**Background**

Hospital and university laboratories run flow cytometers on long series of samples, and staff spend hours changing tubes by hand. They buy by public tender, which asks for unattended running, safe loading and quick repair on site. We need a benchtop autosampler that docks to our cytometer, holds the samples, mixes them and presents them one by one. The cytometer's probe moves only up and down. Washing and fluidics stay in the cytometer.

**Goals**

- Take one ANSI/SLAS microplate (96 or 384 wells) or forty 12 x 75 mm tubes, up to 0.5 kg.
- Bring every well and tube within 0.5 mm of the probe's axis, at up to 200 mm/s across and 150 mm/s front to back.
- Mix by orbital shaking: a filled 0.08 kg plate at up to 3,000 rpm, a full tube load at 1,000 rpm. Labware must not shift.
- Sense labware and read its barcode.
- Stop all motion, without software, before the loading cover has opened 12 mm, and from a key at the front. The cover stays open by itself.
- Keep a 30 ml spill off guides and electronics.
- Let the control electronics be changed without undocking.

**Constraints**

- 600 a year. A premium product: reliability comes before price.
- At most 480 wide, 330 deep and 330 mm high, closed, docking parts included; at most 15 kg.
- Twenty loads a working day for seven years, indoors.
- The cytometer supplies 24 V at 3 A, a serial line and a "probe is up" signal.
- It stands behind the left part. Its flat face has two 12 mm holes with cone-point lock screws, 130 mm apart and 18 mm above the bench, and ends 30 mm right of the right-hand one. The probe comes down 152 mm in front of that face and 10 mm right of the right-hand hole. Raised, it clears 250 mm above the bench.
- The maker is an instrument builder with machining and sheet-metal work. It can pay for only a few moulds, and assembles by hand.

**Design reasoning**

**A fixed probe, so the labware travels**

The probe only goes up and down, so the samples need two level axes. The tubes set the field's width: eight at 15.5 mm pitch span 108.5 mm. A 384-well plate sets its depth, 15 x 4.5 = 67.5 mm. The labware must also come out to the right, clear of the cytometer, to be loaded. That makes X the long axis, with 200 mm of travel; Y gets 100 mm.

X sits on the base and carries Y. The other way round, Y would have to push X's 300 mm rails and 760 mm belt back and forth. Two 12 mm profile rails, 127 mm apart, carry the X carriage, and the load's centre stays between them to within a millimetre over the whole Y travel. Y gets one 15 mm rail with two blocks. A second rail would resist rocking better, but belt and gutters take up the rest of the carriage.

For the drives I weigh screws against belts. A screw of 2 mm lead would have to turn at 6,000 rpm for 200 mm/s, too fast for a stepper. A coarser lead would do, but costs more and needs shielding from spills. A 20-tooth pulley on a 2 mm belt moves 40 mm a turn: 300 rpm on X, 225 on Y, and 0.2 mm for a full step, which microsteps divide further. About 4 kg moves on X, so 3 m/s² takes 12 N plus friction. I count on 26 N from the 0.55 N m motor, which is 0.17 N m at a pitch radius of 6.4 mm. Y moves about 2.2 kg and needs 7 N plus friction, against 20 N from a 0.26 N m motor.

**A shaker above a wet floor**

The shaker stands over a sheet cover that travels with X. Something must pass through that cover to carry it, and each opening lets liquid in. One thin web needs only an 8 mm slot; columns at the corners would need several. The web is the keel, 6 mm of stainless steel, 48 mm long. A milled tower on the Y bracket backs it up to just under the cover, so only 4 mm of web stands free below its head.

I don't try to seal the slot. One gutter on the X carriage lies under it and another under the cover's left eave. They carry what lands in them past rails and belts to the base, which has seven drains. Under these a stainless steel tray hangs on the feet. The shaker's body keeps its openings in a middle raised by 2 mm, and the nest's skirt overlaps that by 1.5 mm, except where the clamp's lever passes. Spills run off outside it.

**Mixing at five g**

With a crank throw of 0.5 mm, 3,000 rpm gives 0.0005 x 314² = 49 m/s². A 0.08 kg plate then pulls with 3.9 N, and a 0.5 kg rack at 1,000 rpm with 2.7 N. A throw of 1.5 mm would triple the first figure to 12 N, and the clamp with it.

A frameless brushless motor turns the eccentric spindle directly, so the shaker is 57 mm high up to the top of the nest. Three idler cranks keep the nest from turning. Three cranks and a spindle over-constrain it, so the cranks' lower seats float by 0.3 mm and are tightened while the spindle is turned. The brass counterweight balances the nest with a filled plate, since the plate is shaken fastest. A full rack leaves 0.42 kg unbalanced, or 2.3 N at 1,000 rpm.

A corner lever presses the labware against two fixed pins. An 18 N spring closes it, so a power cut doesn't release a plate. The spring acts 13 mm from the pivot, and its 234 N mm gives roughly 13 N along x and 7 N along y. To load, a servo turns a cam by half a turn, draws both pins back about 2 mm and rests on dead centre, where the spring can't turn it back. A small tab frees a plate by hand when there is no power.

**Cover, stop and dock**

The lid weighs about 0.85 kg with its centre some 135 mm from the hinge: 1.1 N m. Two friction hinges of 0.7 N m each hold it anywhere. They screw into a 6 mm aluminium rear panel. A steel finger on the lid works a changeover microswitch, which lets go at 1.3 degrees, 6 mm at the front. Switch and front key each clear a hardware latch that blocks the stepper pulses, the servo and the shaker's drive, whatever the software does.

For docking, two turned sleeves enter the cytometer's holes. Their shoulders and a pad higher up give three points of contact, and levelling feet set the height. The hood's rear left corner is cut away for the probe head. Tube tops pass at 242 mm.

**What 600 a year pays for**

Shell, hood and lid are large curved covers and earn moulds: ABS for the first two, tinted copolyester for the lid. They need draft, even walls, 3.5 mm thick and 4.5 mm in the lid, and partings that follow their edges. The clamp lever is investment-cast and needs a wax tool. Sheet-metal frame parts and panels are laser-cut, and bent where needed. Base plate, carriage, Y bracket, keel, shaker body and nest are milled, with related bearing seats cut in one set-up. Button and belt clamps are printed, since neither repays a mould. Rails, motors, belts, bearings, hinges, sensors and servo are bought.

**Cables, building and repair**

A flat high-flex cable rolls on the base to the X carriage; a second, on edge, goes on to the shaker. The shaker's lead passes the slot in a groove of the keel and dips below its plug, so that drops fall off it. Sockets on the shaker's board all differ, so no leads can be swapped there.

Base, rails and X drive come first, then the Y stage, boards and cover. Each endless belt is hung on its motor's pulley on the bench and goes down with the motor and idler. The shaker is built and tried on the bench, then fixed by three screws and one plug. Front board, frame, shell, hood and lid close it, and the tray slides in under the base. The main board goes in last, on a rear cover beside the cytometer.

**Against the brief**

Two things hold up the release: spills can still reach the X rails and belt, and the plastic of lid and rack has still to be tried with alcohol.

- Labware and reach: met. The outermost tubes leave 8 mm of X travel, the outermost wells 13 mm of Y; the last 3 mm of each lie past the end switch.
- 0.5 mm at the probe: to be tested; belt stretch and docking add to the step. A tube has 0.3 mm of play to each side in the rack's holes, so its mouth can stand 0.4 mm off. That leaves 0.1 mm for all the rest: the rack's top must hold the tubes closer.
- Speeds: met by the force figures above.
- Mixing: to be tested. I estimate that the shaker rocks at 70 to 95 Hz, against 50 Hz at full speed. The single Y rail is the weak spot.
- Labware held: to be tested. The clamp gives 7 N against 3.9 N in the weaker direction, but only weight and friction hold a plate down.
- Presence and barcode: to be tested.
- Stop before 12 mm: to be tested. It is 6 mm by geometry and perhaps 8 with the lid's flex. Copolyester is about two thirds as stiff as acrylic: a 3.5 mm wall of it would flex by 4.5 mm, which makes 10.5 in all. The lid's 4.5 mm wall is (4.5/3.5)³ = 2.1 times as stiff as that and brings the flex down to 2 mm. But there the switch only trips. How long shaker and stage then take to come to rest, after switch or key, has to be worked out; if the lid can pass 12 mm meanwhile, it needs a lock. The shut lid may press the switch only just past its operating point.
- Cover stays open: met, 1.4 against 1.1 N m. Open, it stands about 500 mm high.
- Spill: missed as drawn. The shaker's body ends 12 mm outside the cover's left eave and 10 mm outside its right edge, so drops off its ends can fall on X rails and belt. Cover and gutters must reach further out, and then be tested. Without a tray the drains would empty onto the bench under the sampler, and the liquid may be patients' blood. In the tray, 305 x 252 mm inside, 30 ml stand 0.4 mm deep behind walls of 4 mm. It draws out to the front by a lip.
- Electronics changed while docked: met for the main board only, by four cover screws. The four smaller boards lie inside the cabinet. Three of them should come out through the open lid, which has to be tried. The shaker's comes with the shaker: pushed 100 mm left of the loading position, this leaves 92 mm beside the deck for hand and key at its plug and screws. The two under the stage cover can follow, since at the loading position they lie 5 mm right of the hood's edge. Will the buyer accept undocking for the front board, which carries key and lights?
- Size: met, 430 x 308 x 292 mm with the tray's lip, against 480 x 330 x 330. Mass: met, 14.2 kg against 15; the boards' components, which the model leaves out, must stay within the difference.
- Fit to the cytometer: to be tested. The raised probe clears the tubes by only 7 mm.
- Supply: to be tested. The shaker is held to 1.8 A, which leaves 1.2 A for the rest.
- Seven years: to be tested, above all servo and hinges.
- Tooling: met, with three moulds and a wax tool. Price: not costed.

Two more trade-offs remain. At the loading position a plate's left end still lies about 5 mm under the hood's edge, so it has to be lifted off the pins and moved right. And alcohol crazes acrylic. Laboratories will use alcohol whatever the manual says, and a crazed rack can break in the hand, so lid and rack are of a clear copolyester. It is softer, and makes the lid thicker and 0.2 kg heavier. The light strip in the front and the drip shield over the front board are still acrylic and have to change too.

design.py (build123d, millimetres) builds the pieces and their assembly, and ends with product, the parts list, where each made piece names the folder of its shop programs. Its other words: bodies: what moves as one, the first standing still; joins: how the copies of a body hold; joints: a tree, each at 0 in the pose drawn; holds_by: the pair that keeps a setting, or hand, or load; flexible: thin and springy; stops: copies that meet at the end of a range; loops: pins that close a linkage; couples: gears, screws, belts and cables; followers: pushed along until they touch; springs: their two ends; cables: drawn only; order: each copy with the way it comes from, and how far; show: about six seconds of the product at work; yearly: how many are made in a year; spec: the ratings, loads, sizes and flows of such a product; turn: leaves its place by turning; drives: what moves each axis; tools: tool points with their payload. Part 1 of 4:

FILE: design.py
"""The autosampler of a flow cytometer. A belt-driven X-Y stage carries an orbital shaker under the cytometer's probe."""

import math
from functools import cache

from build123d import *


# Cabinet
WIDTH = 430
FRONT, REAR = -140, 141
BOW = 1000  # radius of the front in plan
BOTTOM, CROWN = 13, 292
ROOF, CROWN_Y = 900, 78  # radius of the top, and where it is highest
BAY_CORNER, CORNER, EDGE = 22, 8, 5
WALL, LID_WALL = 3.5, 4.5  # the lid's plastic is softer
INSIDE_R = WALL / 2  # of the mouldings' inside corners
DRAFT = 0.5
SHUT_OFF = 3  # lean of the hidden edges along which the halves of a mould close on each other
SEAM, SEAM_DIP, SEAM_SPAN = 104, 2, 190  # the shell's top edge dips in the middle of the front
GAP = 0.8  # between the covers
CHEEK_Y, CHEEK_TOP, CHEEK_LEAN = 65, 215.5, 24  # the raised right wall
RIDGE_Y, RIDGE_H, RIDGE_INSET = 30, 2, 5.5  # the ridge on its edge stands inside the shut lid
SPLIT = 35  # between hood and lid
RETURN = 15  # the hood's flange round the bay opening
RIM_X, RIM_Y, RIM = 205.5, -124, 7  # inner edge of the shell's rim
NOTCH_X, NOTCH_Y, NOTCH_Z, NOTCH_R = -24, -42, 197, 25  # the corner of the hood that the cytometer's probe head overhangs
NOTCH_EDGE = 3  # its edge is rounded to keep the wall even
HOOD_TAB = (-133, -126)
STRIP_L, STRIP_Z, STRIP_T, STRIP_SLOT = 201, 57.5, 3, 3.4
BUTTON_X, BUTTON_Z, BUTTON_W, BUTTON_H = -160, 58.5, 12.5, 12
BUTTON_BACK, BUTTON_PLAY = -120, 0.4  # the play takes up the scatter between shell and front board
KEY_REACH, KEY_CASE, KEY_STROKE = 5.85, 3.35, 0.3  # from the tip of a PTS645 key to its pins and to its case
BUTTON_STROKE = round(BUTTON_PLAY + KEY_STROKE, 2)
LID_PADS = [(211, -85), (211, 15)]
SHIELD_X, SHIELD_Y, SHIELD_Z, SHIELD_T = (-186, -145, 140), (-115, -104), 68, 3  # a roof over the front board
LID_OPEN = 90

# Frame
BASE_Z, BASE_T, BASE_INSET = BOTTOM, 10, 4.5
BASE_TOP = BASE_Z + BASE_T
FOOT_H, FOOT_NUT = 8, 3  # the feet level the sampler to the cytometer
SHEET, BEND_R = 2, 1.5
BAY_Y, BAY_TOP, LEDGE_Z, LEDGE_X, LEDGE_R = 108, 202, 214, -35, 8  # the rear wall of the bay, and the ledge on it
LEDGE_LAP = 5  # behind the wall's top edge
FRAME_X = 203  # half the width of the bay wall and the rear panel
BAY_FEET, BAY_TOE, FLANGE_H = [(-FRAME_X, -100), (-20, 20), (186, FRAME_X)], 92, 20
BAY_SCREWS = [(-175, 99), (-115, 99), (0, 99), (194.5, 99)]
ARCH_Z = 48  # cables pass under the bay wall
GROMMET, GROMMET_HOLE, GROMMET_BORE, GROMMET_D = (-191, 178), 16, 12, 21  # it passes the barcode reader's plug
HINGE_XS, HINGE_Z = (65, 180), 216
HINGE_L, HINGE_T, HINGE_K, HINGE_PITCH = 40, 5, 11, 25
LEAN = math.tan(math.radians(DRAFT))
PANEL_Y = REAR - (HINGE_Z - BOTTOM) * LEAN  # the rear panel's outer face
PANEL_T, PANEL_LOW = 6, BOTTOM - 3  # it carries the hinges, and the lid against its stop
WINDOW_PLAY, COVER_LAP = 8, 10  # round the main board, which comes out with the rear cover
HINGE_Y = PANEL_Y + HINGE_K / 2
HINGE_HOLES = [x + s * HINGE_PITCH / 2 for x in HINGE_XS for s in (-1, 1)]
PANEL_TOP_SCREWS = [(-140, 184), (37, 201), (150, 201)]
FLANGE_X = 30  # left of here the high ledge stays flat, for the nuts under the hood's stay
PANEL_FOOT_XS, DOCK_XS = (-120, 20, 105, 190), (-185, -55)
PAD_D, PAD_T, PAD_RECESS = 16, 3, 0.2  # the sleeves' shoulders and the pad are the three points that the cytometer lies against, 1.2 clear of the shell
SLEEVE_L, SLEEVE_FLOOR, SLEEVE_BORES = PAD_T + 11, PAD_T + 6.5, (4.5, 7.5)
SLEEVE_OUTSIDE = [(5, SLEEVE_L), (6, SLEEVE_L - 3), (6, PAD_T), (PAD_D / 2, PAD_T), (PAD_D / 2, 0)]
SLEEVE_GROOVE, SLEEVE_NECK, DOCK_HOLE, PILOT_D, PILOT_L = (PAD_T + 2.5, PAD_T + 5.5), 9, 8, 7.95, 3
INLET = (191, 85)  # the cytometer stands left of NOTCH_X; inlet, vents and lid are beside it
VENTS, VENT_L, VENT_W = [(x, z) for x in range(35, 140, 10) for z in (105, 150)], 34, 4
FINGER_X, FINGER_T, FINGER_HOLES, FINGER_R, FINGER_ARC, FINGER_TIP = 122, 1.5, (-19, -10), (19, 23.5), (165, 225), -12.5
MICRO_SIZE, MICRO_FOOT, MICRO_PITCH, MICRO_PLUNGER, MICRO_FREE, MICRO_TABS = (19.8, 10.2, 6.4), -2.9, 9.5, -2.5, 8.9, (-8, 0.8, 8)  # subminiature microswitch, from between its holes
MICRO_PRESS, MICRO_REACH = 0.8, 18.7  # it is pressed 0.3 past its operating point, and lets go when the lid has opened 1.3 degrees, 6 at the front
SWITCH_PLATE, SWITCH_PLATE_T, SWITCH_PLATE_HOLES = ((-13, 13), (-4, 6.5)), 4, [(-9.5, 2.5), (9.5, 2.5)]
BATTEN_X, BATTEN_Z, BATTEN_T = (43, 203), (3, 21), 5  # the strip inside the lid that the hinges screw into
STAY_SCREWS = [(10, 280.5), (126, 250)]
STAY_FEET, STAY_BACK, STAY_W, STAY_EDGE = [(20, 126), (8, 126)], 132.5, 13, 4.5
STAY_ROOM, STAY_ROOM_R = (4, 26), 0.8  # the hood's inside corner is tighter where the stay's nose comes close under the roof
SIDE_Y, SIDE_TOP = (-85, 90), 191
SIDE_FEET = [(-198, -68), (-198, 75)]
SHELL_SCREWS, HOOD_SCREWS = [(-70, 70), (75, 70)], [(-70, 135), (75, 135)]  # in the left wall
READER_Y, READER_Z, READER_PITCH, READER_SIZE = -10, 178, 38, (46, 22, 14)
DECK_X, DECK_TAB, DECK_SCREW, DECK_SKIRT = 158, (168, 200), (185, 111.5), 13
PILLARS, PILLAR_H, DECK_LEDGE_END = [(197, -85), (197, 50)], 75, 58  # the ledge ends where the rim is still level, so that the mould draws
DRAINS = [(x, -103) for x in (-120, -40, 40, 120)] + [(-140, 82), (-50, 103), (100, 103)]  # in the base, where the gutters end
FEET = [(x, y) for x in (-168, 168) for y in (-64, 120)]
TRAY_X, TRAY_Y, TRAY_Z, TRAY_LIP = (153.5, 161), (-126, 128), 2, (-155, 16)  # under the drains; its rims lie on the feet, clear of their nuts, and a finger fits behind the lip

# Stage. What rides on the X carriage is placed from the shaker's spindle with Y at its front end
STAGE_X, STAGE_Y = 22, -57  # on the buffers the front post stays 2 clear of the hood, and the cover 2 clear of the shell's rim
LOAD_X, X_TRAVEL, Y_TRAVEL = 92, 200, 100  # from the deck's edge to where the front post nears the bowed front
PROBE = (-45, -10)  # where the cytometer's probe comes down
SEAT = 1  # depth of the grooves that locate rails and tensioners
RAIL_12 = dict(w=12, h=8, pitch=25, top=13, gap=3, wide=27, long=34.7, steel=21.7, along=15, across=20, deep=3.5)
RAIL_15 = dict(w=15, h=10, pitch=40, top=16, gap=4, wide=32, long=42.1, steel=26.7, along=20, across=25, deep=4)
X_RAIL_L, X_RAIL_X, X_RAIL_YS, X_BLOCK_XS = 300, 8, (-85, 42), (-10, 42)
Y_RAIL_L, Y_RAIL_X, Y_RAIL_Y, Y_BLOCK_YS = 190, 12, 46, (-26, 18)
CARRIAGE_X, CARRIAGE_Y, CARRIAGE_T = (-65, 62), (-58, 160), 10
CARRIAGE_STEP, IDLER_ROOM = (-52, -40), (-58, 24, 3)  # the corner passes the front board, and the underside the X idler
GUTTER_T, GUTTER_H, GUTTER_END = 1, 7, 162  # the gutters catch what runs off the cover or through its slot, and carry it past rails and belts
LEFT_GUTTER, RIGHT_GUTTER, GUTTER_SCREWS = ((-68, -53), -44), ((31.5, 66.5), -46), [(x, y) for x in (-60.5, 57) for y in (-25, 140)]
CARRIAGE_Z = BASE_TOP - SEAT + RAIL_12["top"]
CARRIAGE_TOP = CARRIAGE_Z + CARRIAGE_T
BRACKET_Z = CARRIAGE_TOP - SEAT + RAIL_15["top"]
BRACKET_X, BRACKET_Y, BRACKET_T, TONGUE_X, TONGUE_T = -7, (-41, 33), 10, -35, 6
WEB_X, WEB_Y, WEB_T, WEB_FOOT = 39.5, (-28, 20), 6, 82  # the keel's web, which passes the cover's slot
TOWER_X, TOWER_TOP, HEAD_W, HEAD_Z = 17, 103.5, 28, (107.5, 112)  # the bracket backs the web up to the cover, and the keel's head lies in the sole
WEB_MID, WEB_FACE = sum(WEB_Y) / 2, WEB_X - WEB_T / 2
WEB_SCREWS, WEB_DOWEL = [(WEB_MID + k * 18, 89) for k in (-1, 0, 1)], (WEB_MID + 9, 85)  # reached from the right, under the cover's skirt
HEAD_SCREWS = [(WEB_X + i * 10, WEB_MID + j * 17) for i in (-1, 1) for j in (-1, 0, 1)]
PLUG_WINDOW, SOLE_CLIP = ((31, 48), (-35, -25)), (WEB_X, -12.5)  # the window passes the shaker lead's plug
LEAD_D, LEAD_GROOVE, LEAD_CLAMP_T, LEAD_CLAMP_Z = 3.5, (4, 2.5), 1, (85, 94)  # the lead's cores pass the slot in a sleeve, which the clamp squeezes from 3.8 into the keel's groove
MOTOR, MOTOR_PITCH, MOTOR_PILOT, MOTOR_CAPS, STAND_W, STAND_H = 42.3, 31, 22, (8, 9), 42, 25  # NEMA 17
X_MOTOR_L, Y_MOTOR_L = 48, 34
X_MOTOR, Y_MOTOR, X_CENTRES, Y_CENTRES = (182, -35), (-30.5, 138), 360, 180
MOTOR_GRIP = 6.5  # plate under the heads of the motor screws
TEETH, TOOTH_PITCH, BELT_W, BELT_Z = 20, 2, 6, 7.5  # GT2; the belt's middle over its plate
PITCH_R = TEETH * TOOTH_PITCH / 2 / math.pi
BELT_BACK, BELT_LAND, TOOTH_H, PULLEY_TOP = 0.38, 0.25, 0.7, BELT_Z + 11.5
TENSIONER_W, TENSIONER_T, TENSIONER_X, TENSIONER_SCREWS, TENSIONER_EYE = 14, 4, (-16, 30), (14, 22), -10.5  # it ends short of the Y belt's clamp; a spring balance pulls the eye with 50 N while the screws are tightened
CLAMP_L, CLAMP_H, CLAMP_Y, CLAMP_BELT, CLAMP_HOLES = 24, 13.7, (-10.5, 0.3), -9.5, [(-7.5, -5.6), (7.5, -5.6)]  # the belt's back stands 0.08 proud of the block
CLAMP_GRIP, CLAMP_HEX, CLAMP_CORNER = 7.5, 5.6, 2  # each pocket under it takes a screw's head on X and a nut on Y
PINCH_T, PINCH_HOLES, PINCH_ROOM = 1.5, [(-3, -3.6), (3, -3.6)], 5  # the plate that presses the belt into the block
X_CLAMP_X, Y_CLAMP_Y = 42, 2
FLAG_L, FLAG_H, FLAG_T, FLAG_REACH, X_FLAG_X, X_SWITCH_Y = 22, 8.5, 1, 10.5, 32, 74
OVERRUN = 3  # from a switch to its buffer
SWITCH_PITCH, BUFFER_D, BUFFER_H = 19, 10, 6
COVER_X, COVER_Y, COVER_TOP, COVER_T, COVER_SKIRT = (-52.5, 63.5), (-60, 160), 106.5, 1.5, 12
SKIRT_END, SLOT_Y, SLOT_W = 133, (-33, 125), 8
EAVE_L, EAVE_SLOPE = 11, 30  # on the left it drips 10 clear of the stage board
COVER_POSTS = [(55, -51.5), (15, 146), (-43, -25)]
LOOP_Y, LOOP_X = 71, -50  # the rolling loop of the stage cable
SWING_XS, SWING_Y, SWING_Z = (-39, 2), 43, 93  # that of the shaker cable, which stands on edge

# Shaker, from the top of the nest
NEST_Z, THROW = 166, 0.5
BODY_L, BODY_W, BODY_R, BODY_Z, SOLE_Z, BEVEL = 148, 100, 3, (-51, -14.5), -57, 0.8
SCOOP_X, SCOOP_Y, SCOOP_Z = (-15, -3, 13.5), -39, -35.5
BODY_SCREWS = [(4, -45), (-4, 45)]
BODY_DOWELS, UNDER_SCREWS = [(20, -43), (-20, 43)], [(x, s * y) for x, y in ((32, 41), (67, 20)) for s in (-1, 1)]  # these screws tie the sole to the body round the keel
ISLAND_L, ISLAND_W, ISLAND_Z, ISLAND_CORNER, SKIRT_GAP = 117, 70, -12.5, 26, 1.5  # every opening lies in this raised middle of the body, inside the nest's skirt, so that spills run off outside
RECESS_XS, RECESS_Y, RECESS_Z, DAMPERS = (-60, 53), 30, -53.6, [(x, y) for x in (-66, 66) for y in (-42, 42)]
POST_X, POST_Y, POST_FOOT, POST_TOPS = (-59, -42), (50.5, 60.5), (-20, -39), (21, 15)
POST_SCREW_XS, POST_CABLE_X = (-26, -53), -48
BEAM_X, BEAM_Z, BEAM_SIZE, BEAM_POCKET, BEAM_HOLES = -50.5, 7, (8.2, 5, 22), 6.5, (2, 11.5)
ROOM_Z, LANE_Y, LANE_W, LANE_Z, CAP_Z, CAP_RECESS, LEADS_W, NOTCH_POST = -24, 31, 8, -38, -45, (36, 32), 12, 6  # hollows of the body
BOARD_ROOM, SERVO_ROOM = [(-23, 45), (-55, 45), (-70, 30)], ((26, 61), (-35, 35))  # the first is a rear half
SEAT_BAY = (6, 18)  # where the servo's room is widened for the right crank's seat
TIGHT, LEAD, SLIP = 0.02, 0.3, 0.01  # interference of the pins, lead-in of the seats, and play of the cranks' journals
SHAFT_FIT, BORE_FIT = 0.005, 0.01  # interference of the ball bearings, k5 and N7
BOND, FLOAT = 0.025, 0.3  # play of bonded seats, and the gap to the shoulder in which a bonded ring finds its place
B688, B686, B684 = (8, 16, 5, 10.6), (6, 13, 5, 8.2), (4, 9, 4, 5.6)  # ball bearings: bore, outside, width, inner ring
STATOR_D, STATOR_Z, WINDING_H, ROTOR_D, ROTOR_BORE, ROTOR_Z = 40, (-37, -29), 3.6, 24.7, 17, (-39, -27)
UPPER_BEARING_Z, LOWER_BEARING_Z, CRANK_BEARING_Z = -24, -47, -7.5
JOURNAL_D, HUB_D, NECK_D, SHOULDER_D = B688[0] + SHAFT_FIT, ROTOR_BORE - BOND, B688[0] - 0.04, 13
CAP_D, CAP_T, CAP_SCREWS = 57, 4, [(24 * math.cos(a), 24 * math.sin(a)) for a in map(math.radians, (60, 120, 240, 300))]
WEIGHT_R, WEIGHT_HUB, WEIGHT_Z, SPINDLE_FLAT, FLAT_Z, WELL_Z = 18.7, 8.5, (-13.5, -8.5), 3.5, (-13, -9), -15
CRANKS, CRANK_LOW, CRANK_HIGH, CRANK_THREAD = [(-37, -27), (-37, 27), (50, 0)], -19, -10.5, 4.5  # they share a centred load 0.29, 0.29 and 0.42
CRANK_TIP, CRANK_FLATS, CRANK_HOLE, PLUG_H = 2, 2.5, 7, 3  # through its hole in the nest a crank is turned and held by its flats
SEAT_D, SEAT_PLAY, SEAT_BORE, SEAT_FLANGE, SEAT_T, SEAT_SCREWS = 12, 0.6, 7.5, 26, 2.5, [(-9.5, 0), (9.5, 0)]  # the cranks' seats float, and are tightened while the spindle is turned
SEAT_FLATS, SEAT_TURNS = 14, (45, -45, 0)
INDEX_X, INDEX_SCREW, INDEX_CABLE, INDEX_HOLE = (-34, -22), (-28, 8), (-29, -10), 8.5  # the hole passes the sensor's plug
NEST_L, NEST_W, NEST_R, NEST_H, NEST_SKIN = 135, 93, 6, 14, 4
NEST_STEP, NEST_SIDE, NEST_WINDOW = (38, -43.5), (65.5, -20), (57, (-11, 21.1), -6)  # the window's rear wall stops the open clamp
NEST_CORNER, JAW_NOTCH, NEST_RELIEF = [(46.5, 40.5), (60.5, 40.5), (70.5, 30.5)], (62.1, 23.5, -9), (34.5, 57, 27)  # the notch's wall stops the empty clamp 2.4 degrees past shut
NEST_ROOM = [(-29, -33, 3), (43.5, -33, 3), (43.5, 6.5, 6.5), (60, 6.5, 3), (60, 33, 3), (-29, 33, 3), (-29, 14, 3), (-56, 14, 3), (-56, -14, 3), (-29, -14, 3)]
NEST_SIDES = ((-40, 33), 35.5, -5)  # the long sides are sunk between the ends that carry the labware
PLATE_L, PLATE_W = 127.76, 85.48  # ANSI/SLAS 1-2004 microplate footprint
PIN_D, PIN_TOP, PIN_CONE, PIN_SEAT, PIN_BODY, PIN_SPIGOT, NOTCH_W = 2.5, 5, (0.3, 2.5), -10, 4, 3.5, 6
PIN_X, PIN_Y = (PLATE_L + PIN_D) / 2, (PLATE_W + PIN_D) / 2
NEST_PINS = [(-51.5, -PIN_Y), (-PIN_X, -28)]
CLAMP_PINS = [(-x, -y) for x, y in NEST_PINS]  # the lever presses the opposite corner along both sides
PIN_NOTCHES = [((x, y), (x - 5, y) if x == -PIN_X else (x, y + math.copysign(5, y))) for x, y in NEST_PINS]
JAW_MID, JAW_R, JAW_ARC, JAW_Z, JAW_BOSS, BOSS_Z = (59, 38), (5.5, 9.5), (-15, 15, 90), (-4, -1), 5, -7
LEVER_Z, LEVER_FOOT, TAB, TAB_W, CLAMP_OPEN = (-11.5, -9.5), -13.5, (66, 11), 5, 20  # the cam opens the clamp; the tab frees a plate without power
PIVOT, PIVOT_Z, HUB_TOP, LEVER_HUB, ARM_X, PIVOT_L = (40, 40), -6.15, -6.3, 9, (45, 51), 6.1
BUSH = dict(bore=4.05, outside=5.5, long=6, flange=9.5, rim=0.75)
CAM, CAM_R, CAM_THROW, CAM_Z, CAM_BORE, CAM_PLAY, CAM_SEAT = (38, 16), 8.5, 4, (-12, -9.7), 8, 0.08, -12.7  # half a turn opens the clamp 12 degrees, 2 at each pin, and holds it there on dead centre
SERVO = dict(case=(-6.1, 16.7), wide=12.2, ears=32.3, ear=2.5, holes=(-8.6, 19.2), top=6.8, bottom=-15.9, boss=10.8, spline=4.8, tip=13.8)  # micro servo, from its output and the underside of its ears
SERVO_SPACER, SERVO_POCKET = 5, (12.4, 4)
SPRING_XS, SPRING_Y, SPRING_Z, ANCHOR_NECK, ANCHOR_BOSS = (-15, 48), 27, -6.8, 1.8, 6  # the lever's pin sits 3.5 deep in arm and boss
SPRING_D, SPRING_WIRE, SPRING_COILS, SPRING_FREE, SPRING_L = 5, 0.8, 45, 44, SPRING_XS[1] - SPRING_XS[0] - 2  # 18 N, which press the labware with 13 N along x and 7 N along y

# Tube rack
TUBE_D, TUBE_L, TUBE_PITCH, TUBE_SEAT = 12, 75, 15.5, 8
TUBES = [((i - 3.5) * TUBE_PITCH, (j - 2) * TUBE_PITCH) for i in range(8) for j in range(5)]
TIER_T, SPACER_H, SPACER_D, SPIGOT_D, SPIGOT_L = 3, 24, 6, 3, 1.4
SPACERS = [(x, y) for x in (-59.8, 59.8) for y in (-38.6, 38.6)]
RACK_PANEL_X, RACK_PANEL_H = (-56.5, -33.5), 13  # beside tube 1; it breaks the labware beam
RACK_KEY = (34, 47.5, 54)  # lands on the front post if the rack is turned round

# Boards. A socket is (x, y, turn, pins) on its board; the plug of a side-entry socket comes from -y before the turn
BOARD_T = 1.6
MAIN_SIZE, MAIN_AT, MAIN_STANDOFF = (150, 100), (85, 125), 8
MAIN_HOLES = [(x, y) for x in (-69, 69) for y in (-28, 44)]
MAIN_SOCKETS = dict(inlet=(65.5, 12, 90, 5), reader=(-65.5, 25, -90, 4), lid=(11.5, 40.5, 180, 3), left=(-55, -40.5, 0, 3), right=(17, -40.5, 0, 3), stage=(40, -40.5, 0, 12), motor=(66, -40.5, 0, 4), front=(65.5, 31, 90, 3))
FLAT_T, STAGE_CABLE_W, SHAKER_CABLE_W = 1.3, 15.5, 6.4  # flat high-flex cables of 12 and 5 cores
CLIP_T, CLIP_REACH, UPRIGHT_REACH = 1.2, 13, 7  # from a cable's middle to its clip's screw
TIE_W, TIE_HOLE = 10, 4.4  # nylon P-clips. Each is (x, y, the way to its screw, its cable's diameter); the slack of the cables lies beyond them, behind the bay wall
BASE_TIES = dict(corner=(172, -112, 90, 4), side=(206.5, 20, 180, 4), rear=(206.5, 84, 180, 4), motor=(X_MOTOR[0], 66, 0, 4), left=(-84, 98, 0, 3), right=(132, 98, 180, 3))
READER_TIE, TIE_REACH = (58, READER_Z, -90, 4), {3: 9.5, 4: 10}  # on the side frame
STAGE_BOARD_X, STAGE_BOARD_Y, STAGE_STANDOFF = (-52, -11), (-11, 115), 35
STAGE_HOLES = [(SWING_XS[0] - UPRIGHT_REACH, y) for y in (LOOP_Y - CLIP_REACH, 34, 4, 109)]  # the first two carry clips
STAGE_SOCKETS = dict(stage=(-19, LOOP_Y, -90, 12), motor=(-25, 97, -90, 4), shaker=(-34, 2, 180, 5))
JUNCTION_OUTLINE = [(-7, -50), (25, -50), (25, -31), (16, -31), (16, -7), (-7, -7)]  # on the Y bracket, 10 clear of the cover's slot; the shaker is unplugged here
JUNCTION_HOLES = [(SWING_XS[1] + UPRIGHT_REACH, -13), (12.5, -27)]  # the first carries a clip
JUNCTION_SOCKETS = dict(stage=(SWING_XS[1], -42, 180, 5), shaker=(15, -41, 90, 5))
SHAKER_STANDOFF, SHAKER_STUD, BOARD_GAP, BOARD_NOTCH = 8, 5, 1.5, (-33, 6, 14)  # this board hangs in the body, parts down, so that its y is the shaker's -y
SHAKER_HOLES = [(-63.5, 0), (-30, 37), (-30, -37)]
SHAKER_SOCKETS = dict(motor=(-54, 0, 90, 8), supply=(-30, -22, 90, 5), index=(-30, 22.5, 90, 3), servo=(-41, -37, 0, 3), emitter=(POST_CABLE_X, 30, 0, 2), receiver=(POST_CABLE_X, -28, 0, 4))
FRONT_BOARD_X, FRONT_BOARD_Y, FRONT_STANDOFF, FRONT_HOLES = (-182, -149, 121.5), (-116.8, -106), 30, [(-176, -111.4), (-75, -122.5), (55, -122.5)]
FRONT_SOCKET = (112, -122, 90, 3)
LAMP_XS, LAMP_INSET = range(-88, 89, 16), 7.5
XH, PH = dict(series="XH", pitch=2.5, ends=4.9, back=2.3, front=9.2, high=6.1), dict(series="PH", pitch=2, ends=3.9, back=1.35, front=6.25, high=4.8)  # JST side-entry headers
XH_TOP, PH_TOP = dict(XH, back=-2.2, top=True), dict(PH, back=-0.25, top=True)  # top-entry headers
SHAKER_SERIES = dict(motor=XH_TOP, supply=XH_TOP, servo=XH_TOP, index=PH_TOP, emitter=PH_TOP, receiver=PH_TOP)  # no two are alike in series and pins, so that each lead fits its own socket only
PLUG_OUT = 2.5

# Places that follow from the sizes
X_MIN = LOAD_X - X_TRAVEL
X_RAIL_HOLES = [(X_RAIL_X + (k - 5.5) * RAIL_12["pitch"], y) for y in X_RAIL_YS for k in range(12)]
Y_RAIL_HOLES = [(Y_RAIL_X, Y_RAIL_Y + (k - 2) * RAIL_15["pitch"]) for k in range(5)]
SQUARE = [(i, j) for i in (-0.5, 0.5) for j in (-0.5, 0.5)]
X_BLOCK_HOLES = [(x + i * RAIL_12["along"], y - STAGE_Y + j * RAIL_12["across"]) for y in X_RAIL_YS for x in X_BLOCK_XS for i, j in SQUARE]
Y_BLOCK_HOLES = [(Y_RAIL_X + i * RAIL_15["across"], y + j * RAIL_15["along"]) for y in Y_BLOCK_YS for i, j in SQUARE]
MOTOR_HOLES = [(i * MOTOR_PITCH, j * MOTOR_PITCH) for i, j in SQUARE]
X_MOTOR_HOLES, Y_MOTOR_HOLES = ([(x + i, y + j) for i, j in MOTOR_HOLES] for x, y in (X_MOTOR, Y_MOTOR))
X_IDLER, Y_IDLER = (X_MOTOR[0] - X_CENTRES, X_MOTOR[1]), (Y_MOTOR[0], Y_MOTOR[1] - Y_CENTRES)
X_TENSION_HOLES = [(X_IDLER[0] + s, X_IDLER[1]) for s in TENSIONER_SCREWS]
Y_TENSION_HOLES = [(Y_IDLER[0], Y_IDLER[1] + s) for s in TENSIONER_SCREWS]
X_RUN, Y_RUN = X_MOTOR[1] + PITCH_R - STAGE_Y, Y_MOTOR[0] + PITCH_R  # the runs of the belts that are clamped
X_CLAMP_HOLES = [(X_CLAMP_X + a, X_RUN + b) for a, b in CLAMP_HOLES]
Y_CLAMP_HOLES = [(Y_RUN + b, Y_CLAMP_Y + a) for a, b in CLAMP_HOLES]
X_FLAG_HOLES = [(X_FLAG_X + a, X_SWITCH_Y - STAGE_Y + FLAG_REACH) for a, _ in CLAMP_HOLES]
Y_FLAG_X = Y_CLAMP_HOLES[0][0] + FLAG_REACH
X_SUNK, Y_SUNK = BASE_TOP + BELT_Z - CLAMP_BELT - CARRIAGE_Z, CARRIAGE_TOP + BELT_Z - CLAMP_BELT - BRACKET_Z  # the belt clamps in their plates
Y_MOTOR_ACCESS = [(LOAD_X + x, STAGE_Y + y) for x, y in Y_MOTOR_HOLES]  # a driver reaches the Y motor's screws through the base at the load position
X_CLAMP_ACCESS = [(STAGE_X + x, STAGE_Y + y) for x, y in X_CLAMP_HOLES]  # with these two screws out, the carriage is pushed to the left off the X belt's clamp
TRIP = FLAG_L / 2 - OVERRUN
X_SWITCH_XS = (X_MIN + X_FLAG_X - TRIP, LOAD_X + X_FLAG_X + TRIP)
Y_SWITCH_YS = (Y_CLAMP_Y - TRIP, Y_CLAMP_Y + Y_TRAVEL + TRIP)
X_SWITCH_HOLES = [(x, X_SWITCH_Y + s * SWITCH_PITCH / 2) for x in X_SWITCH_XS for s in (-1, 1)]
X_BUFFERS = [(x + s * (RAIL_12["long"] + BUFFER_D) / 2, X_RAIL_YS[0] + 12) for x, s in ((X_MIN + X_BLOCK_XS[0], -1), (LOAD_X + X_BLOCK_XS[1], 1))]
Y_BUFFERS = [(Y_RAIL_X - s * 13.5, y + s * (RAIL_15["long"] + BUFFER_D) / 2) for y, s in ((Y_BLOCK_YS[0], -1), (Y_BLOCK_YS[1] + Y_TRAVEL, 1))]
BASE_CLIPS = [(x, STAGE_Y + LOOP_Y - CLIP_REACH) for x in (LOOP_X, 110)]
LID_SWITCH = (FINGER_X - MICRO_PLUNGER, HINGE_Z + FINGER_TIP - MICRO_REACH * LEAN - MICRO_FREE + MICRO_PRESS)
LID_SWITCH_HOLES = [(LID_SWITCH[0] + x, LID_SWITCH[1] + z) for x, z in SWITCH_PLATE_HOLES]  # wide holes: the switch is set from behind with the lid shut
MICRO_HOLES = [(s * MICRO_PITCH / 2, 0) for s in (-1, 1)]
SEAT_HOLES = [(x + i * math.cos(math.radians(a)), y + i * math.sin(math.radians(a))) for (x, y), a in zip(CRANKS, SEAT_TURNS) for i, _ in SEAT_SCREWS]
*TIE_HOLES, READER_TIE_HOLE = [(x + TIE_REACH[d] * math.cos(math.radians(a)), y + TIE_REACH[d] * math.sin(math.radians(a))) for x, y, a, d in (*BASE_TIES.values(), READER_TIE)]
SERVO_Z, SERVO_HOLES = ROOM_Z - SERVO_SPACER - SERVO["ear"], [(CAM[0] + x, CAM[1]) for x in SERVO["holes"]]
MAIN_POSTS = [(MAIN_AT[0] + x, MAIN_AT[1] + y) for x, y in MAIN_HOLES]
HINGE_SCREWS = [(x, HINGE_Z - HINGE_PITCH / 2) for x in HINGE_HOLES]
PANEL_FOOT_SCREWS, DOCK_SCREWS = ([(x, BASE_Z + BASE_T / 2) for x in xs] for xs in (PANEL_FOOT_XS, DOCK_XS))
WINDOW_SIZE = [size + 2 * WINDOW_PLAY for size in MAIN_SIZE]
REAR_COVER_SCREWS = [(MAIN_AT[0] + i * (WINDOW_SIZE[0] + COVER_LAP), MAIN_AT[1] + j * (WINDOW_SIZE[1] + COVER_LAP)) for i, j in SQUARE]
READER_HOLES = [(READER_Y + s * READER_PITCH / 2, READER_Z) for s in (-1, 1)]
POST_MID = sum(POST_Y) / 2
PANEL_IN = PANEL_Y - PANEL_T
STAGE_BOARD_Z, FRONT_BOARD_Z, SHAKER_BOARD_Z = CARRIAGE_TOP + STAGE_STANDOFF, BASE_TOP + FRONT_STANDOFF, ROOM_Z - SHAKER_STANDOFF
JUNCTION_STANDOFF = STAGE_BOARD_Z - BRACKET_Z - BRACKET_T
SIDE_WALL = Plane((WALL - WIDTH / 2 - BOTTOM * LEAN, 0, 0), x_dir=(0, 1, 0), z_dir=(1, 0, -LEAN))  # the inside of the left wall
STAY_WALL = Plane((SPLIT - WALL + SEAM * LEAN, 0, 0), x_dir=(0, 1, 0), z_dir=(1, 0, LEAN))  # the inside of the hood's flange
TAP_DRILL = {2: 1.6, 3: 2.5, 4: 3.3, 6: 5}
CLINCH_HOLE = {3: 4.2, 4: 5.4}
SINK_M4 = 9  # takes the head of ISO 10642
CENTRE = [(0, 0)]
ADD, CUT, KEEP = Mode.ADD, Mode.SUBTRACT, Mode.INTERSECT
LOW = (Align.CENTER, Align.CENTER, Align.MIN)
ALONG_Y = Plane.XZ  # sketches in x and z; its normal is -y
ALONG_X = Plane.YZ  # sketches in y and z; its normal is +x


# Features that many pieces use; each works on the part that is being built


def both(half):
    return (-half, half)


def about(middle, size):
    return (middle - size / 2, middle + size / 2)


def polar(centre, radius, degrees):
    return (centre[0] + radius * math.cos(math.radians(degrees)), centre[1] + radius * math.sin(math.radians(degrees)))


def slab(x, y, z, r=0, mode=ADD, on=Plane.XY, taper=0):
    """A block between the limits x and y, drawn from z[0] to z[1], with corners of radius r."""
    with BuildSketch(on.offset(z[0])) as outline:
        with Locations((sum(x) / 2, sum(y) / 2)):
            Rectangle(abs(x[1] - x[0]), abs(y[1] - y[0]))
        if r:
            fillet(outline.vertices(), r)
    extrude(outline.sketch, amount=abs(z[1] - z[0]), dir=on.z_dir * math.copysign(1, z[1] - z[0]), taper=taper, mode=mode)


def prism(corners, z, mode=ADD, on=Plane.XY):
    """A polygon of corners (x, y) or (x, y, radius), drawn from z[0] to z[1]."""
    with BuildSketch(on.offset(z[0])) as outline:
        Polygon(*[c[:2] for c in corners], align=None)
        for c in corners:
            if len(c) > 2:
                fillet(outline.vertices().sort_by_distance((c[0], c[1], 0))[0], c[2])
    extrude(outline.sketch, amount=z[1] - z[0], dir=on.z_dir, mode=mode)


def rounds(spots, d, z, mode=ADD, on=Plane.XY):
    with BuildSketch(on.offset(z[0])) as circles:
        with Locations(*spots):
            Circle(d / 2)
    extrude(circles.sketch, amount=z[1] - z[0], dir=on.z_dir, mode=mode)


def holes(spots, d, z, on=Plane.XY):
    rounds(spots, d, z, CUT, on)


def blind_threads(spots, d, mouth, depth, on=Plane.XY):
    """Threads from mouth to mouth + depth, with the core hole 2 deeper."""
    holes(spots, d, (mouth, mouth + depth), on)
    holes(spots, TAP_DRILL[d], (mouth, mouth + depth + math.copysign(2, depth)), on)


def sinks(spots, d, mouth, way, on=Plane.XY, small=1):
    """Countersinks of 90 degrees, d across at the mouth, that run along way (1 or -1) until they are small across."""
    for spot in spots:
        tip = Plane(on.from_local_coords((*spot, mouth)), z_dir=on.z_dir * way)
        add(Solid.make_cone(d / 2, small / 2, (d - small) / 2, tip), mode=CUT)


def seats(spots, d, mouth, depth):
    """Seats with a lead-in."""
    holes(spots, d, (mouth, mouth + depth))
    sinks(spots, d + 2 * LEAD, mouth, math.copysign(1, depth), small=d - 2 * LEAD)


def bar(a, b, width, z, mode=ADD, on=Plane.XY):
    """A bar or slot with round ends about a and b."""
    middle = ((a[0] + b[0]) / 2, (a[1] + b[1]) / 2)
    with BuildSketch(on.offset(z[0])) as outline:
        SlotCenterPoint(middle, b, width)
    extrude(outline.sketch, amount=z[1] - z[0], dir=on.z_dir, mode=mode)


def turned(profile, mode=ADD):
    """A profile of (radius, z), turned about z."""
    with BuildSketch(Plane.XZ) as section:
        Polygon(*profile, align=None)
    revolve(section.sketch, Axis.Z, mode=mode)


def fold(line, t, span, on, r=BEND_R):
    """Bent sheet whose left face follows line; a corner (x, y, radius) has an inside radius of its own."""
    ways = [(Vector(*b[:2]) - Vector(*a[:2])).normalized() for a, b in zip(line, line[1:])]
    near, far = [], []
    for corner, before, after in zip(line, ways[:1] + ways, ways + ways[-1:]):
        step = (before + after) * (t / (1 + before.dot(after)))
        inside, turn = corner[2] if len(corner) > 2 else r, before.cross(after).Z
        radii = [(inside + t * (turn < 0),), (inside + t * (turn > 0),)] if abs(turn) > 1e-6 else [(), ()]
        near.append((*corner[:2], *radii[0]))
        far.append((corner[0] + step.Y, corner[1] - step.X, *radii[1]))
    prism(near + far[::-1], span, on=on)


def sector(centre, radii, angles, z, mode=ADD, on=Plane.XY):
    """A part of a ring, between two radii and two angles."""
    with BuildSketch(on.offset(z[0])) as outline:
        with BuildLine():
            for r in radii:
                CenterArc(centre, r, angles[0], angles[1] - angles[0])
            for a in angles:
                Line(*[polar(centre, r, a) for r in radii])
        make_face()
    extrude(outline.sketch, amount=z[1] - z[0], dir=on.z_dir, mode=mode)


def hexagon(flats, z, mode=ADD):
    with BuildSketch(Plane.XY.offset(z[0])) as outline:
        RegularPolygon(flats / 2, 6, major_radius=False)
    extrude(outline.sketch, amount=z[1] - z[0], dir=(0, 0, 1), mode=mode)


def sharp_edges(part):
    """Those whose faces don't run smoothly into each other."""
    normals = {}
    for face in part.faces():
        for edge in face.edges():
            normals.setdefault(edge, []).append(face.normal_at(edge @ 0.5))
    return ShapeList(edge for edge, (first, second) in normals.items() if first.get_angle(second) > 10)


def half_turn(corners):
    return [(-c[0], -c[1], *c[2:]) for c in corners]


def with_front_half(corners):
    """The outline whose rear half is given."""
    return corners + [(c[0], -c[1], *c[2:]) for c in corners[::-1]]


# The cabinet's skin


def plan(inset, z=0, rear=None, corner=4):
    """The cabinet's outline at its lower edge, drawn in by inset."""
    with BuildSketch(Plane.XY.offset(z)) as outline:
        with Locations((0, FRONT + BOW)):
            Circle(BOW - inset)
        with Locations((0, rear or REAR - inset)):
            Rectangle(WIDTH - 2 * inset, 400, align=(Align.CENTER, Align.MAX), mode=KEEP)
        corners = outline.vertices().sort_by_distance((WIDTH, FRONT, 0))
        fillet(corners[1:], max(CORNER - inset, corner))
        fillet(outline.vertices().sort_by_distance((WIDTH, FRONT, 0))[0], BAY_CORNER - inset)
    return outline.sketch


def drawn_in(z):
    return (z - BOTTOM) * LEAN


def front_y(x, inset):
    return FRONT + BOW - math.sqrt((BOW - inset) ** 2 - x * x)


def roof_z(y, inset):
    return CROWN - ROOF + math.sqrt((ROOF - inset) ** 2 - (y - CROWN_Y) ** 2)


def under_roof(inset):
    """Takes off what lies over the curved top, lowered by inset."""
    with BuildSketch(ALONG_X.offset(-WIDTH)) as sky:
        with BuildLine():
            ends = [(y, roof_z(y, inset)) for y in both(WIDTH / 2)]
            ThreePointArc(ends[0], (CROWN_Y, CROWN - inset), ends[1])
            Polyline(ends[1], (WIDTH / 2, WIDTH), (-WIDTH / 2, WIDTH), ends[0])
        make_face()
    extrude(sky.sketch, amount=2 * WIDTH, dir=(1, 0, 0), mode=CUT)


@cache
def roofed(inset):
    with BuildPart() as body:
        extrude(plan(inset, BOTTOM), amount=CROWN, taper=DRAFT)
        under_roof(inset)
    return body.part


@cache
def envelope(inset):
    """The whole cabinet as one solid, drawn in by inset."""
    with BuildPart() as body:
        add(roofed(inset))
        fillet(body.faces().sort_by(Axis.Z)[-1].edges(), max(EDGE - inset, 1))
    return body.part


@cache
def under_seam(lift):
    """What lies under the shell's top edge, raised by lift."""
    z = SEAM + lift
    with BuildPart() as body:
        with BuildSketch(ALONG_Y.offset(-WIDTH)):
            with BuildLine():
                ThreePointArc((-SEAM_SPAN, z), (0, z - SEAM_DIP), (SEAM_SPAN, z))
                Polyline((SEAM_SPAN, z), (WIDTH, z), (WIDTH, -50), (-WIDTH, -50), (-WIDTH, z), (-SEAM_SPAN, z))
            make_face()
        extrude(amount=2 * WIDTH, dir=ALONG_Y.z_dir)
    return body.part


@cache
def under_cheek(lift, start):
    """The same with the raised wall, which begins at x = start."""
    lean = math.radians(CHEEK_LEAN)
    low, top = SEAM + lift, CHEEK_TOP + lift
    foot = CHEEK_Y - lift * (1 - math.sin(lean)) / math.cos(lean)
    with BuildPart() as body:
        add(under_seam(lift))
        prism([(30, 0), (WIDTH, 0), (WIDTH, top), (foot + (top - low) * math.tan(lean), top, 7 + lift), (foot, low, 12 - lift), (30, low)], (start, WIDTH), on=ALONG_X)
    return body.part


def left_of(x):
    """What lies left of the leaning plane that passes x at the seam."""
    with BuildPart() as body:
        prism([(-WIDTH, -50), (x + (SEAM + 50) * LEAN, -50), (x - (350 - SEAM) * LEAN, 350), (-WIDTH, 350)], both(WIDTH), on=ALONG_Y)
    return body.part


@cache
def shell_room():
    """The inside of the shell, with the openings of its top and back."""
    spread = drawn_in(SEAM)
    with BuildPart() as opening:
        extrude(plan(RIM, BOTTOM), amount=CROWN, taper=DRAFT)
        slab(both(RIM_X + spread), (RIM_Y - spread, 200), (BOTTOM, CROWN), mode=KEEP, taper=DRAFT)
    with BuildPart() as left:
        add(envelope(WALL))
        slab((-WIDTH, -120), both(WIDTH), (BOTTOM, CROWN), mode=KEEP, taper=DRAFT)
    with BuildPart() as room:
        add(envelope(WALL))
        add(under_cheek(-WALL, SEAM_SPAN), mode=KEEP)
        add([opening.part, left.part])
        slab(both(RIM_X + spread), (0, 200), (BOTTOM, CROWN), taper=DRAFT)
    return room.part


def deck_ledge():
    """The step inside the rim that carries the deck and sits on the pillars."""
    with BuildPart() as ledge:
        prism([(DECK_X + 8, FRONT), (WIDTH / 2, FRONT), (WIDTH / 2, DECK_LEDGE_END), (190, DECK_LEDGE_END, 4), (190, -105, 6), (DECK_X + 8, -110, 3)], (BASE_TOP + PILLAR_H, SEAM - SHEET))
        add(envelope(WALL / 2), mode=KEEP)
    return ledge.part


def front_windows():
    """The windows of the light strip and the button, from in front of the shell."""
    with BuildPart() as windows:
        with BuildSketch(ALONG_Y.offset(-FRONT + 30)):
            with Locations((0, STRIP_Z)):
                SlotOverall(STRIP_L + 3, STRIP_SLOT + 0.6)
            with Locations((BUTTON_X, BUTTON_Z)):
                RectangleRounded(BUTTON_W + 1.3, BUTTON_H + 1.3, 2.9)
        extrude(amount=52, dir=(0, 1, 0), taper=DRAFT)
    return windows.part


def shell_top_holes():
    """The holes for the pillars' screws and the slot for the hood's tab."""
    with BuildPart() as pins:
        for x, y in PILLARS:
            with Locations((x, y, SEAM - SHEET - 4)):
                Cylinder(2.25, 4, align=LOW)
            with Locations((x, y, SEAM - SHEET - 2.23)):
                Cone(2.25, 4.48, 2.23, align=LOW)
        slab((SPLIT - WALL - 0.4, SPLIT + 0.5), (HOOD_TAB[0] - 0.4, HOOD_TAB[1] + 0.4), (SEAM, SEAM - SEAM_DIP - WALL - 1), taper=1)
    return pins.part


@cache
def shell_solid():
    with BuildPart() as ridge:
        slab((SEAM_SPAN + 5, WIDTH), (RIDGE_Y, WIDTH), (SEAM - SHEET, CHEEK_TOP))
        add(envelope(RIDGE_INSET), mode=KEEP)
        add(under_cheek(RIDGE_H, SEAM_SPAN), mode=KEEP)
    with BuildPart() as shell:
        add(envelope(0))
        add(under_cheek(0, SEAM_SPAN), mode=KEEP)
        add(ridge.part)
    return shell.part


@cache
def shell_walls():
    with BuildPart() as shell:
        add(shell_solid())
        add(shell_room(), mode=CUT)
        add(deck_ledge())
        undersides = shell.faces().filter_by(lambda face: face.normal_at().Z < -0.2 and face.center().Z > BOTTOM + 1)
        fillet(undersides.edges().filter_by(lambda edge: envelope(WALL).shell().distance_to(edge @ 0.5) < 0.01), INSIDE_R)  # rim, ledge and raised edge run into the wall
    return shell.part


@cache
def shell_moulding():
    with BuildPart() as shell:
        add(shell_walls())
        add([front_windows(), shell_top_holes()], mode=CUT)
    return shell.part


def make_shell():
    with BuildPart() as shell:
        add(shell_moulding())
        holes(SHELL_SCREWS, 4.5, both(5), SIDE_WALL)
        sinks(SHELL_SCREWS, SINK_M4, -WALL, 1, SIDE_WALL)
    return shell.part


def notch(grow):
    with BuildPart() as corner:
        slab((-WIDTH, NOTCH_X + grow), (NOTCH_Y - grow, WIDTH), (CROWN + 10, NOTCH_Z - grow), NOTCH_R + grow, taper=DRAFT)
        fillet(corner.faces().sort_by(Axis.Z)[0].edges(), INSIDE_R + grow)
    return corner.part


@cache
def hood_solid():
    with BuildPart() as hood:
        add(envelope(0))
        add(notch(0), mode=CUT)
        fillet(sharp_edges(hood.part).filter_by(lambda edge: edge.center().Z > BOTTOM + 1), NOTCH_EDGE)
        add(left_of(SPLIT), mode=KEEP)
    return hood.part


@cache
def hood_openings():
    """To the bay, the probe and the back."""
    spread = drawn_in(SEAM)
    left, front, rear = -RIM_X - spread, NOTCH_Y - 40, BAY_Y + 10
    with BuildPart() as openings:
        slab((0, 100), (front_y(SPLIT, RETURN), rear + 2 * spread), (BOTTOM, CROWN), taper=DRAFT)
        slab((left + drawn_in(NOTCH_Z), 10), (front, rear), (NOTCH_Z, CROWN), taper=SHUT_OFF)
        under_roof(RETURN)
        slab((left, 100), (front, 200), (BOTTOM, NOTCH_Z), taper=DRAFT)
        slab((LEDGE_X, 100), (0, 200), (NOTCH_Z, LEDGE_Z + GAP), taper=SHUT_OFF)
    return openings.part

@cache
def hood_room():
    with BuildPart() as corner:
        add(roofed(WALL))
        slab((0, WIDTH), STAY_ROOM, (LEDGE_Z, CROWN), mode=KEEP)
        add(left_of(SPLIT - WALL), mode=KEEP)
        fillet(corner.faces().sort_by(Axis.Z)[-1].edges().sort_by(Axis.X)[-1], STAY_ROOM_R)
    with BuildPart() as room:
        add(roofed(WALL))
        add(left_of(SPLIT - WALL), mode=KEEP)
        add(notch(WALL), mode=CUT)
        fillet(sharp_edges(room.part).filter_by(lambda edge: edge.center().Z > BOTTOM + 1), INSIDE_R)
        add(corner.part)
    return room.part


@cache
def hood_moulding():
    with BuildPart() as tab:  # stands in a slot of the shell's rim
        slab((SPLIT - 10, SPLIT + 10), HOOD_TAB, (SEAM + 2, SEAM - 9), taper=1)
        add(left_of(SPLIT), mode=KEEP)
        add(left_of(SPLIT - WALL), mode=CUT)
    with BuildPart() as hood:
        add(hood_solid())
        add([hood_room(), hood_openings(), under_seam(GAP)], mode=CUT)
        add(tab.part)
    return hood.part


def make_hood():
    with BuildPart() as hood:
        add(hood_moulding())
        holes(HOOD_SCREWS, 4.5, both(5), SIDE_WALL)
        sinks(HOOD_SCREWS, SINK_M4, -WALL, 1, SIDE_WALL)
        holes(STAY_SCREWS, 3.4, both(5), STAY_WALL)
    return hood.part


@cache
def lid_moulding():
    with BuildPart() as lid:
        add(envelope(0))
        add([envelope(LID_WALL), left_of(SPLIT + GAP), under_cheek(GAP, 0)], mode=CUT)
    return lid.part


def make_lid():
    with BuildPart() as lid:
        add(lid_moulding())
        holes([(x, HINGE_Z + HINGE_PITCH / 2) for x in HINGE_HOLES], 4.5, (-BAY_Y, -WIDTH), ALONG_Y)
    return lid.part


def make_light_strip():
    face = BOW - drawn_in(STRIP_Z)
    with BuildPart() as strip:
        with BuildSketch():
            with Locations((0, BOW)):
                Circle(face)
            Rectangle(STRIP_L - 1, 60, mode=KEEP)
            with BuildSketch(mode=Mode.PRIVATE) as back:  # ears that are bonded to the inside of the wall
                with Locations((0, BOW)):
                    Circle(face - WALL - 0.02)
                Rectangle(STRIP_L + 13, 60, mode=KEEP)
            add(back.sketch)
            with Locations((0, BOW)):
                Circle(face - LAMP_INSET - 2, mode=CUT)
        extrude(amount=STRIP_T)
    return strip.part


def make_drip_shield():
    """Its front edge is bonded to the shell all along, and its rear edge drips behind the front board."""
    (left, step, right), (rear, deep), through = SHIELD_X, SHIELD_Y, (0, SHIELD_T)
    with BuildPart() as shield:
        prism([(left, FRONT), (right, FRONT), (right, rear, 2), (step + 4, rear, 3), (step, deep, 2), (left, deep, 2)], through)
        rounds([(0, FRONT + BOW)], 2 * (BOW - WALL - drawn_in(SHIELD_Z + SHIELD_T) - 0.02), through, KEEP)
    return shield.part


def make_button():
    inset = drawn_in(BUTTON_Z)
    bow = [(-BUTTON_X, FRONT + BOW - BUTTON_BACK)]
    with BuildPart() as flange:
        slab(about(0, BUTTON_W + 4), about(0, BUTTON_H + 4), (0, 8), 2, on=ALONG_Y)
        rounds(bow, 2 * (BOW - inset - WALL - 0.05), both(20), KEEP)
    with BuildPart() as button:
        slab(about(0, BUTTON_W), about(0, BUTTON_H), (0, 12), 2.3, on=ALONG_Y)
        rounds(bow, 2 * (BOW - inset), both(20), KEEP)
        add(flange.part)
    return button.part


# The frame


def make_base_plate():
    through, groove = (0, BASE_T), (BASE_T - SEAT, BASE_T)
    with BuildPart() as base:
        extrude(plan(BASE_INSET, rear=PANEL_IN, corner=10), amount=BASE_T)
        for y in X_RAIL_YS:
            bar(*[(x, y) for x in about(X_RAIL_X, X_RAIL_L + 1)], RAIL_12["w"] + 0.1, groove, CUT)
        bar(*[(X_IDLER[0] + x, X_IDLER[1]) for x in (TENSIONER_X[0] - 2, TENSIONER_X[1] + 3)], TENSIONER_W + 0.4, groove, CUT)
        holes(X_RAIL_HOLES + X_TENSION_HOLES + X_SWITCH_HOLES + FRONT_HOLES, 3, through)
        holes(X_BUFFERS + BASE_CLIPS + TIE_HOLES + BAY_SCREWS + SIDE_FEET + PILLARS, 4, through)
        holes(FEET, 6, through)
        holes(X_MOTOR_HOLES, 3.4, through)
        holes(Y_MOTOR_ACCESS + X_CLAMP_ACCESS + DRAINS, 7, through)
        holes(X_MOTOR_HOLES, 6.5, (0, BASE_T - MOTOR_GRIP))
        blind_threads([(x, BASE_T / 2) for x in PANEL_FOOT_XS + DOCK_XS], 4, -PANEL_IN, 11, ALONG_Y)
    return base.part


def make_bay_wall():
    foot, step = [(BAY_TOE, BASE_TOP + SHEET), (BAY_Y, BASE_TOP + SHEET)], LEDGE_X - 10
    wall, flange = (-BAY_Y, -BAY_Y - SHEET), (-PANEL_IN, SHEET - PANEL_IN)
    with BuildPart() as bay:
        fold([*foot, (BAY_Y, BAY_TOP)], SHEET, (LEDGE_X, FRAME_X), ALONG_X)
        fold([*foot, (BAY_Y, NOTCH_Z), (PANEL_IN, NOTCH_Z), (PANEL_IN, NOTCH_Z - FLANGE_H)], SHEET, (-FRAME_X, step), ALONG_X)
        slab((step, LEDGE_X), (ARCH_Z, NOTCH_Z - 5), wall, on=ALONG_Y)
        holes([((step + LEDGE_X) / 2, NOTCH_Z - 5)], LEDGE_X - step, wall, ALONG_Y)
        for left, right in zip(BAY_FEET, BAY_FEET[1:]):
            slab((left[1], right[0]), (0, ARCH_Z), (1 - BAY_TOE, -PANEL_IN), 4, CUT, ALONG_Y)
        holes(BAY_SCREWS, 4.5, (BASE_TOP, BASE_TOP + SHEET))
        holes([GROMMET], GROMMET_HOLE, wall, ALONG_Y)
        holes([DECK_SCREW], CLINCH_HOLE[3], wall, ALONG_Y)
        holes(PANEL_TOP_SCREWS[:1], CLINCH_HOLE[4], flange, ALONG_Y)
    return bay.part


def make_ledge():
    """Hangs on the rear panel; its skirt backs the bay wall's top edge."""
    skirt, top = BAY_Y + SHEET, (LEDGE_Z - SHEET, LEDGE_Z)
    with BuildPart() as ledge:
        fold([(skirt, BAY_TOP - LEDGE_LAP), (skirt, LEDGE_Z, LEDGE_R), (PANEL_IN, LEDGE_Z), (PANEL_IN, LEDGE_Z - FLANGE_H)], SHEET, (LEDGE_X, FRAME_X), ALONG_X)
        for span in (about(FINGER_X, 36), (LEDGE_X, FLANGE_X)):  # room for the lid switch, and for the stay's nuts
            slab(span, (PANEL_IN - 5, PANEL_Y), (LEDGE_Z - FLANGE_H, LEDGE_Z), mode=CUT)
        slab((LEDGE_X, FLANGE_X - SHEET), (PANEL_IN - 5, PANEL_IN), top)
        bar((FINGER_X, HINGE_Y - FINGER_R[1] + 1), (FINGER_X, PANEL_IN), 4, (LEDGE_Z - 3, LEDGE_Z), CUT)
        holes(STAY_FEET, CLINCH_HOLE[3], top)
        holes(PANEL_TOP_SCREWS[1:], CLINCH_HOLE[4], (-PANEL_IN, SHEET - PANEL_IN), ALONG_Y)
    return ledge.part


def make_rear_panel():
    through = (0, PANEL_T)
    with BuildPart() as panel:
        prism([(-FRAME_X, PANEL_LOW, 2), (FRAME_X, PANEL_LOW, 2), (FRAME_X, LEDGE_Z, 2), (LEDGE_X, LEDGE_Z, 2), (LEDGE_X, NOTCH_Z, 2), (-FRAME_X, NOTCH_Z, 2)], through)
        slab(*[about(*span) for span in zip(MAIN_AT, WINDOW_SIZE)], through, WINDOW_PLAY, CUT)
        holes(PANEL_FOOT_SCREWS + PANEL_TOP_SCREWS + LID_SWITCH_HOLES, 4.5, through)
        sinks(PANEL_FOOT_SCREWS[:1], SINK_M4, 0, 1)
        holes(DOCK_SCREWS, DOCK_HOLE, through)
        holes(HINGE_SCREWS, 4, through)
        holes(REAR_COVER_SCREWS, 3, through)
        holes([INLET], 16.2, through)  # M12 panel socket, IEC 61076-2-101
    return panel.part


def make_rear_cover():
    through = (0, SHEET)
    with BuildPart() as cover:
        slab(*[about(middle, size + 2 * COVER_LAP) for middle, size in zip(MAIN_AT, WINDOW_SIZE)], through, 4)
        holes(REAR_COVER_SCREWS, 3.6, through)
        holes(MAIN_POSTS, CLINCH_HOLE[3], through)
        with BuildSketch():
            with Locations(*VENTS):
                SlotOverall(VENT_L, VENT_W, rotation=90)
        extrude(amount=SHEET, mode=CUT)
    return cover.part


def make_side_frame():
    outside = [(WALL - WIDTH / 2 + drawn_in(z), z) for z in (BASE_TOP, SIDE_TOP)]
    with BuildPart() as side:
        fold([(SIDE_FEET[0][0] + 8, BASE_TOP), *outside], SHEET, [-y for y in SIDE_Y], ALONG_Y)
        slab(about(X_IDLER[1], TENSIONER_W + 8), (0, BASE_TOP + 12), (-WIDTH, 0), 3, CUT, ALONG_X)  # passes the X tensioner
        holes(SIDE_FEET, 4.5, (BASE_TOP, BASE_TOP + SHEET))
        holes(SHELL_SCREWS + HOOD_SCREWS + [READER_TIE_HOLE], CLINCH_HOLE[4], both(3), SIDE_WALL)
        holes(READER_HOLES, CLINCH_HOLE[3], both(3), SIDE_WALL)
    return side.part


def make_hood_stay():
    back, (screw_y, screw_z) = STAY_BACK, STAY_SCREWS[0]
    nose, front, knee = screw_y - STAY_EDGE, back - STAY_W, LEDGE_Z + 10
    top, under = screw_z + STAY_EDGE, screw_z - 6
    with BuildPart() as stay:
        fold([(SPLIT - WALL - (z - SEAM) * LEAN, z) for z in (knee + 1, LEDGE_Z)] + [(STAY_FEET[1][0] - 6, LEDGE_Z)], SHEET, (-back, -front), ALONG_Y)
        prism([(front, knee), (back, knee), (back, top, 5), (nose, top, STAY_EDGE), (nose, under, 4), (front, under, 4)], (-SHEET, 0), on=STAY_WALL)
        holes(STAY_SCREWS, CLINCH_HOLE[3], both(3), STAY_WALL)
        holes(STAY_FEET, 3.4, (LEDGE_Z, LEDGE_Z + SHEET))
    return stay.part


def make_deck():
    rear, bent = BAY_Y - SHEET - BEND_R - 1, DECK_X + SHEET + BEND_R + 1
    with BuildPart() as deck:
        extrude(plan(RIM + drawn_in(SEAM) + 0.5, SEAM - SHEET), amount=SHEET)
        slab((bent, RIM_X - 0.5), (RIM_Y + 0.5, rear), (0, SEAM), mode=KEEP)
        fold([(DECK_X, SEAM - DECK_SKIRT), (DECK_X, SEAM), (bent, SEAM)], SHEET, (-rear, -front_y(bent, RIM + drawn_in(SEAM) + 0.5)), ALONG_Y)
        fold([(rear, SEAM), (BAY_Y - SHEET, SEAM), (BAY_Y - SHEET, DECK_SCREW[1] + 6)], SHEET, DECK_TAB, ALONG_X)
        fillet(deck.edges().filter_by(Axis.Y).group_by(Axis.Z)[-1], 4)
        holes([DECK_SCREW], 3.4, (-BAY_Y, SHEET - BAY_Y), ALONG_Y)
    return deck.part


def make_spill_tray():
    """Its rims hang on the feet, and it draws out by the lip at the front. Its corners are filled with sealant."""
    (side, rim), (front, rear), (lip, lip_top) = TRAY_X, TRAY_Y, TRAY_LIP
    t, bent, top = GUTTER_T, 2 * GUTTER_T + 0.5, FOOT_H - GUTTER_T
    upright = (TRAY_Z + bent, top)
    with BuildPart() as tray:
        fold([(rim, FOOT_H), (side, FOOT_H), (side, TRAY_Z), (-side, TRAY_Z), (-side, FOOT_H), (-rim, FOOT_H)], t, (bent - rear, -front - bent), ALONG_Y, t)
        fold([(front + bent, TRAY_Z), (front, TRAY_Z), (front, top)], t, both(side - bent), ALONG_X, t)
        fold([(rear, top), (rear, TRAY_Z), (rear - bent, TRAY_Z)], t, both(side - bent), ALONG_X, t)
        for y, inward in ((front, 1), (rear, -1)):
            slab(both(side), (y, y + inward * t), upright)
            for s in (-1, 1):
                slab((s * (side - t), s * side), (y + inward * (t + 0.4), y + inward * bent), upright)
        fold([(front, upright[0]), (front, FOOT_H), (lip, FOOT_H), (lip, lip_top)], t, both(20), ALONG_X, t)
        fillet(tray.edges().filter_by(Axis.Y).group_by(Axis.Z)[-1], 4)
    return tray.part


def make_docking_sleeve():
    """Enters a 12 mm hole in the cytometer's side, whose cone-point lock screw draws it onto its shoulder by the groove."""
    with BuildPart() as sleeve:
        turned([(0, SLEEVE_L), *SLEEVE_OUTSIDE, (PILOT_D / 2, 0), (PILOT_D / 2, -PILOT_L), (0, -PILOT_L)])
        turned([(r, z) for r, zs in ((SLEEVE_NECK / 2, SLEEVE_GROOVE), (PAD_D / 2, SLEEVE_GROOVE[::-1])) for z in zs], CUT)
        holes(CENTRE, SLEEVE_BORES[0], (-PILOT_L, SLEEVE_L))
        holes(CENTRE, SLEEVE_BORES[1], (SLEEVE_FLOOR, SLEEVE_L))
    return sleeve.part


def make_docking_pad():
    with BuildPart() as pad:
        rounds(CENTRE, PAD_D, (0, PAD_T))
        holes(CENTRE, 4.5, (0, PAD_T))
        sinks(CENTRE, SINK_M4 + 2 * PAD_RECESS, PAD_T, -1)
    return pad.part
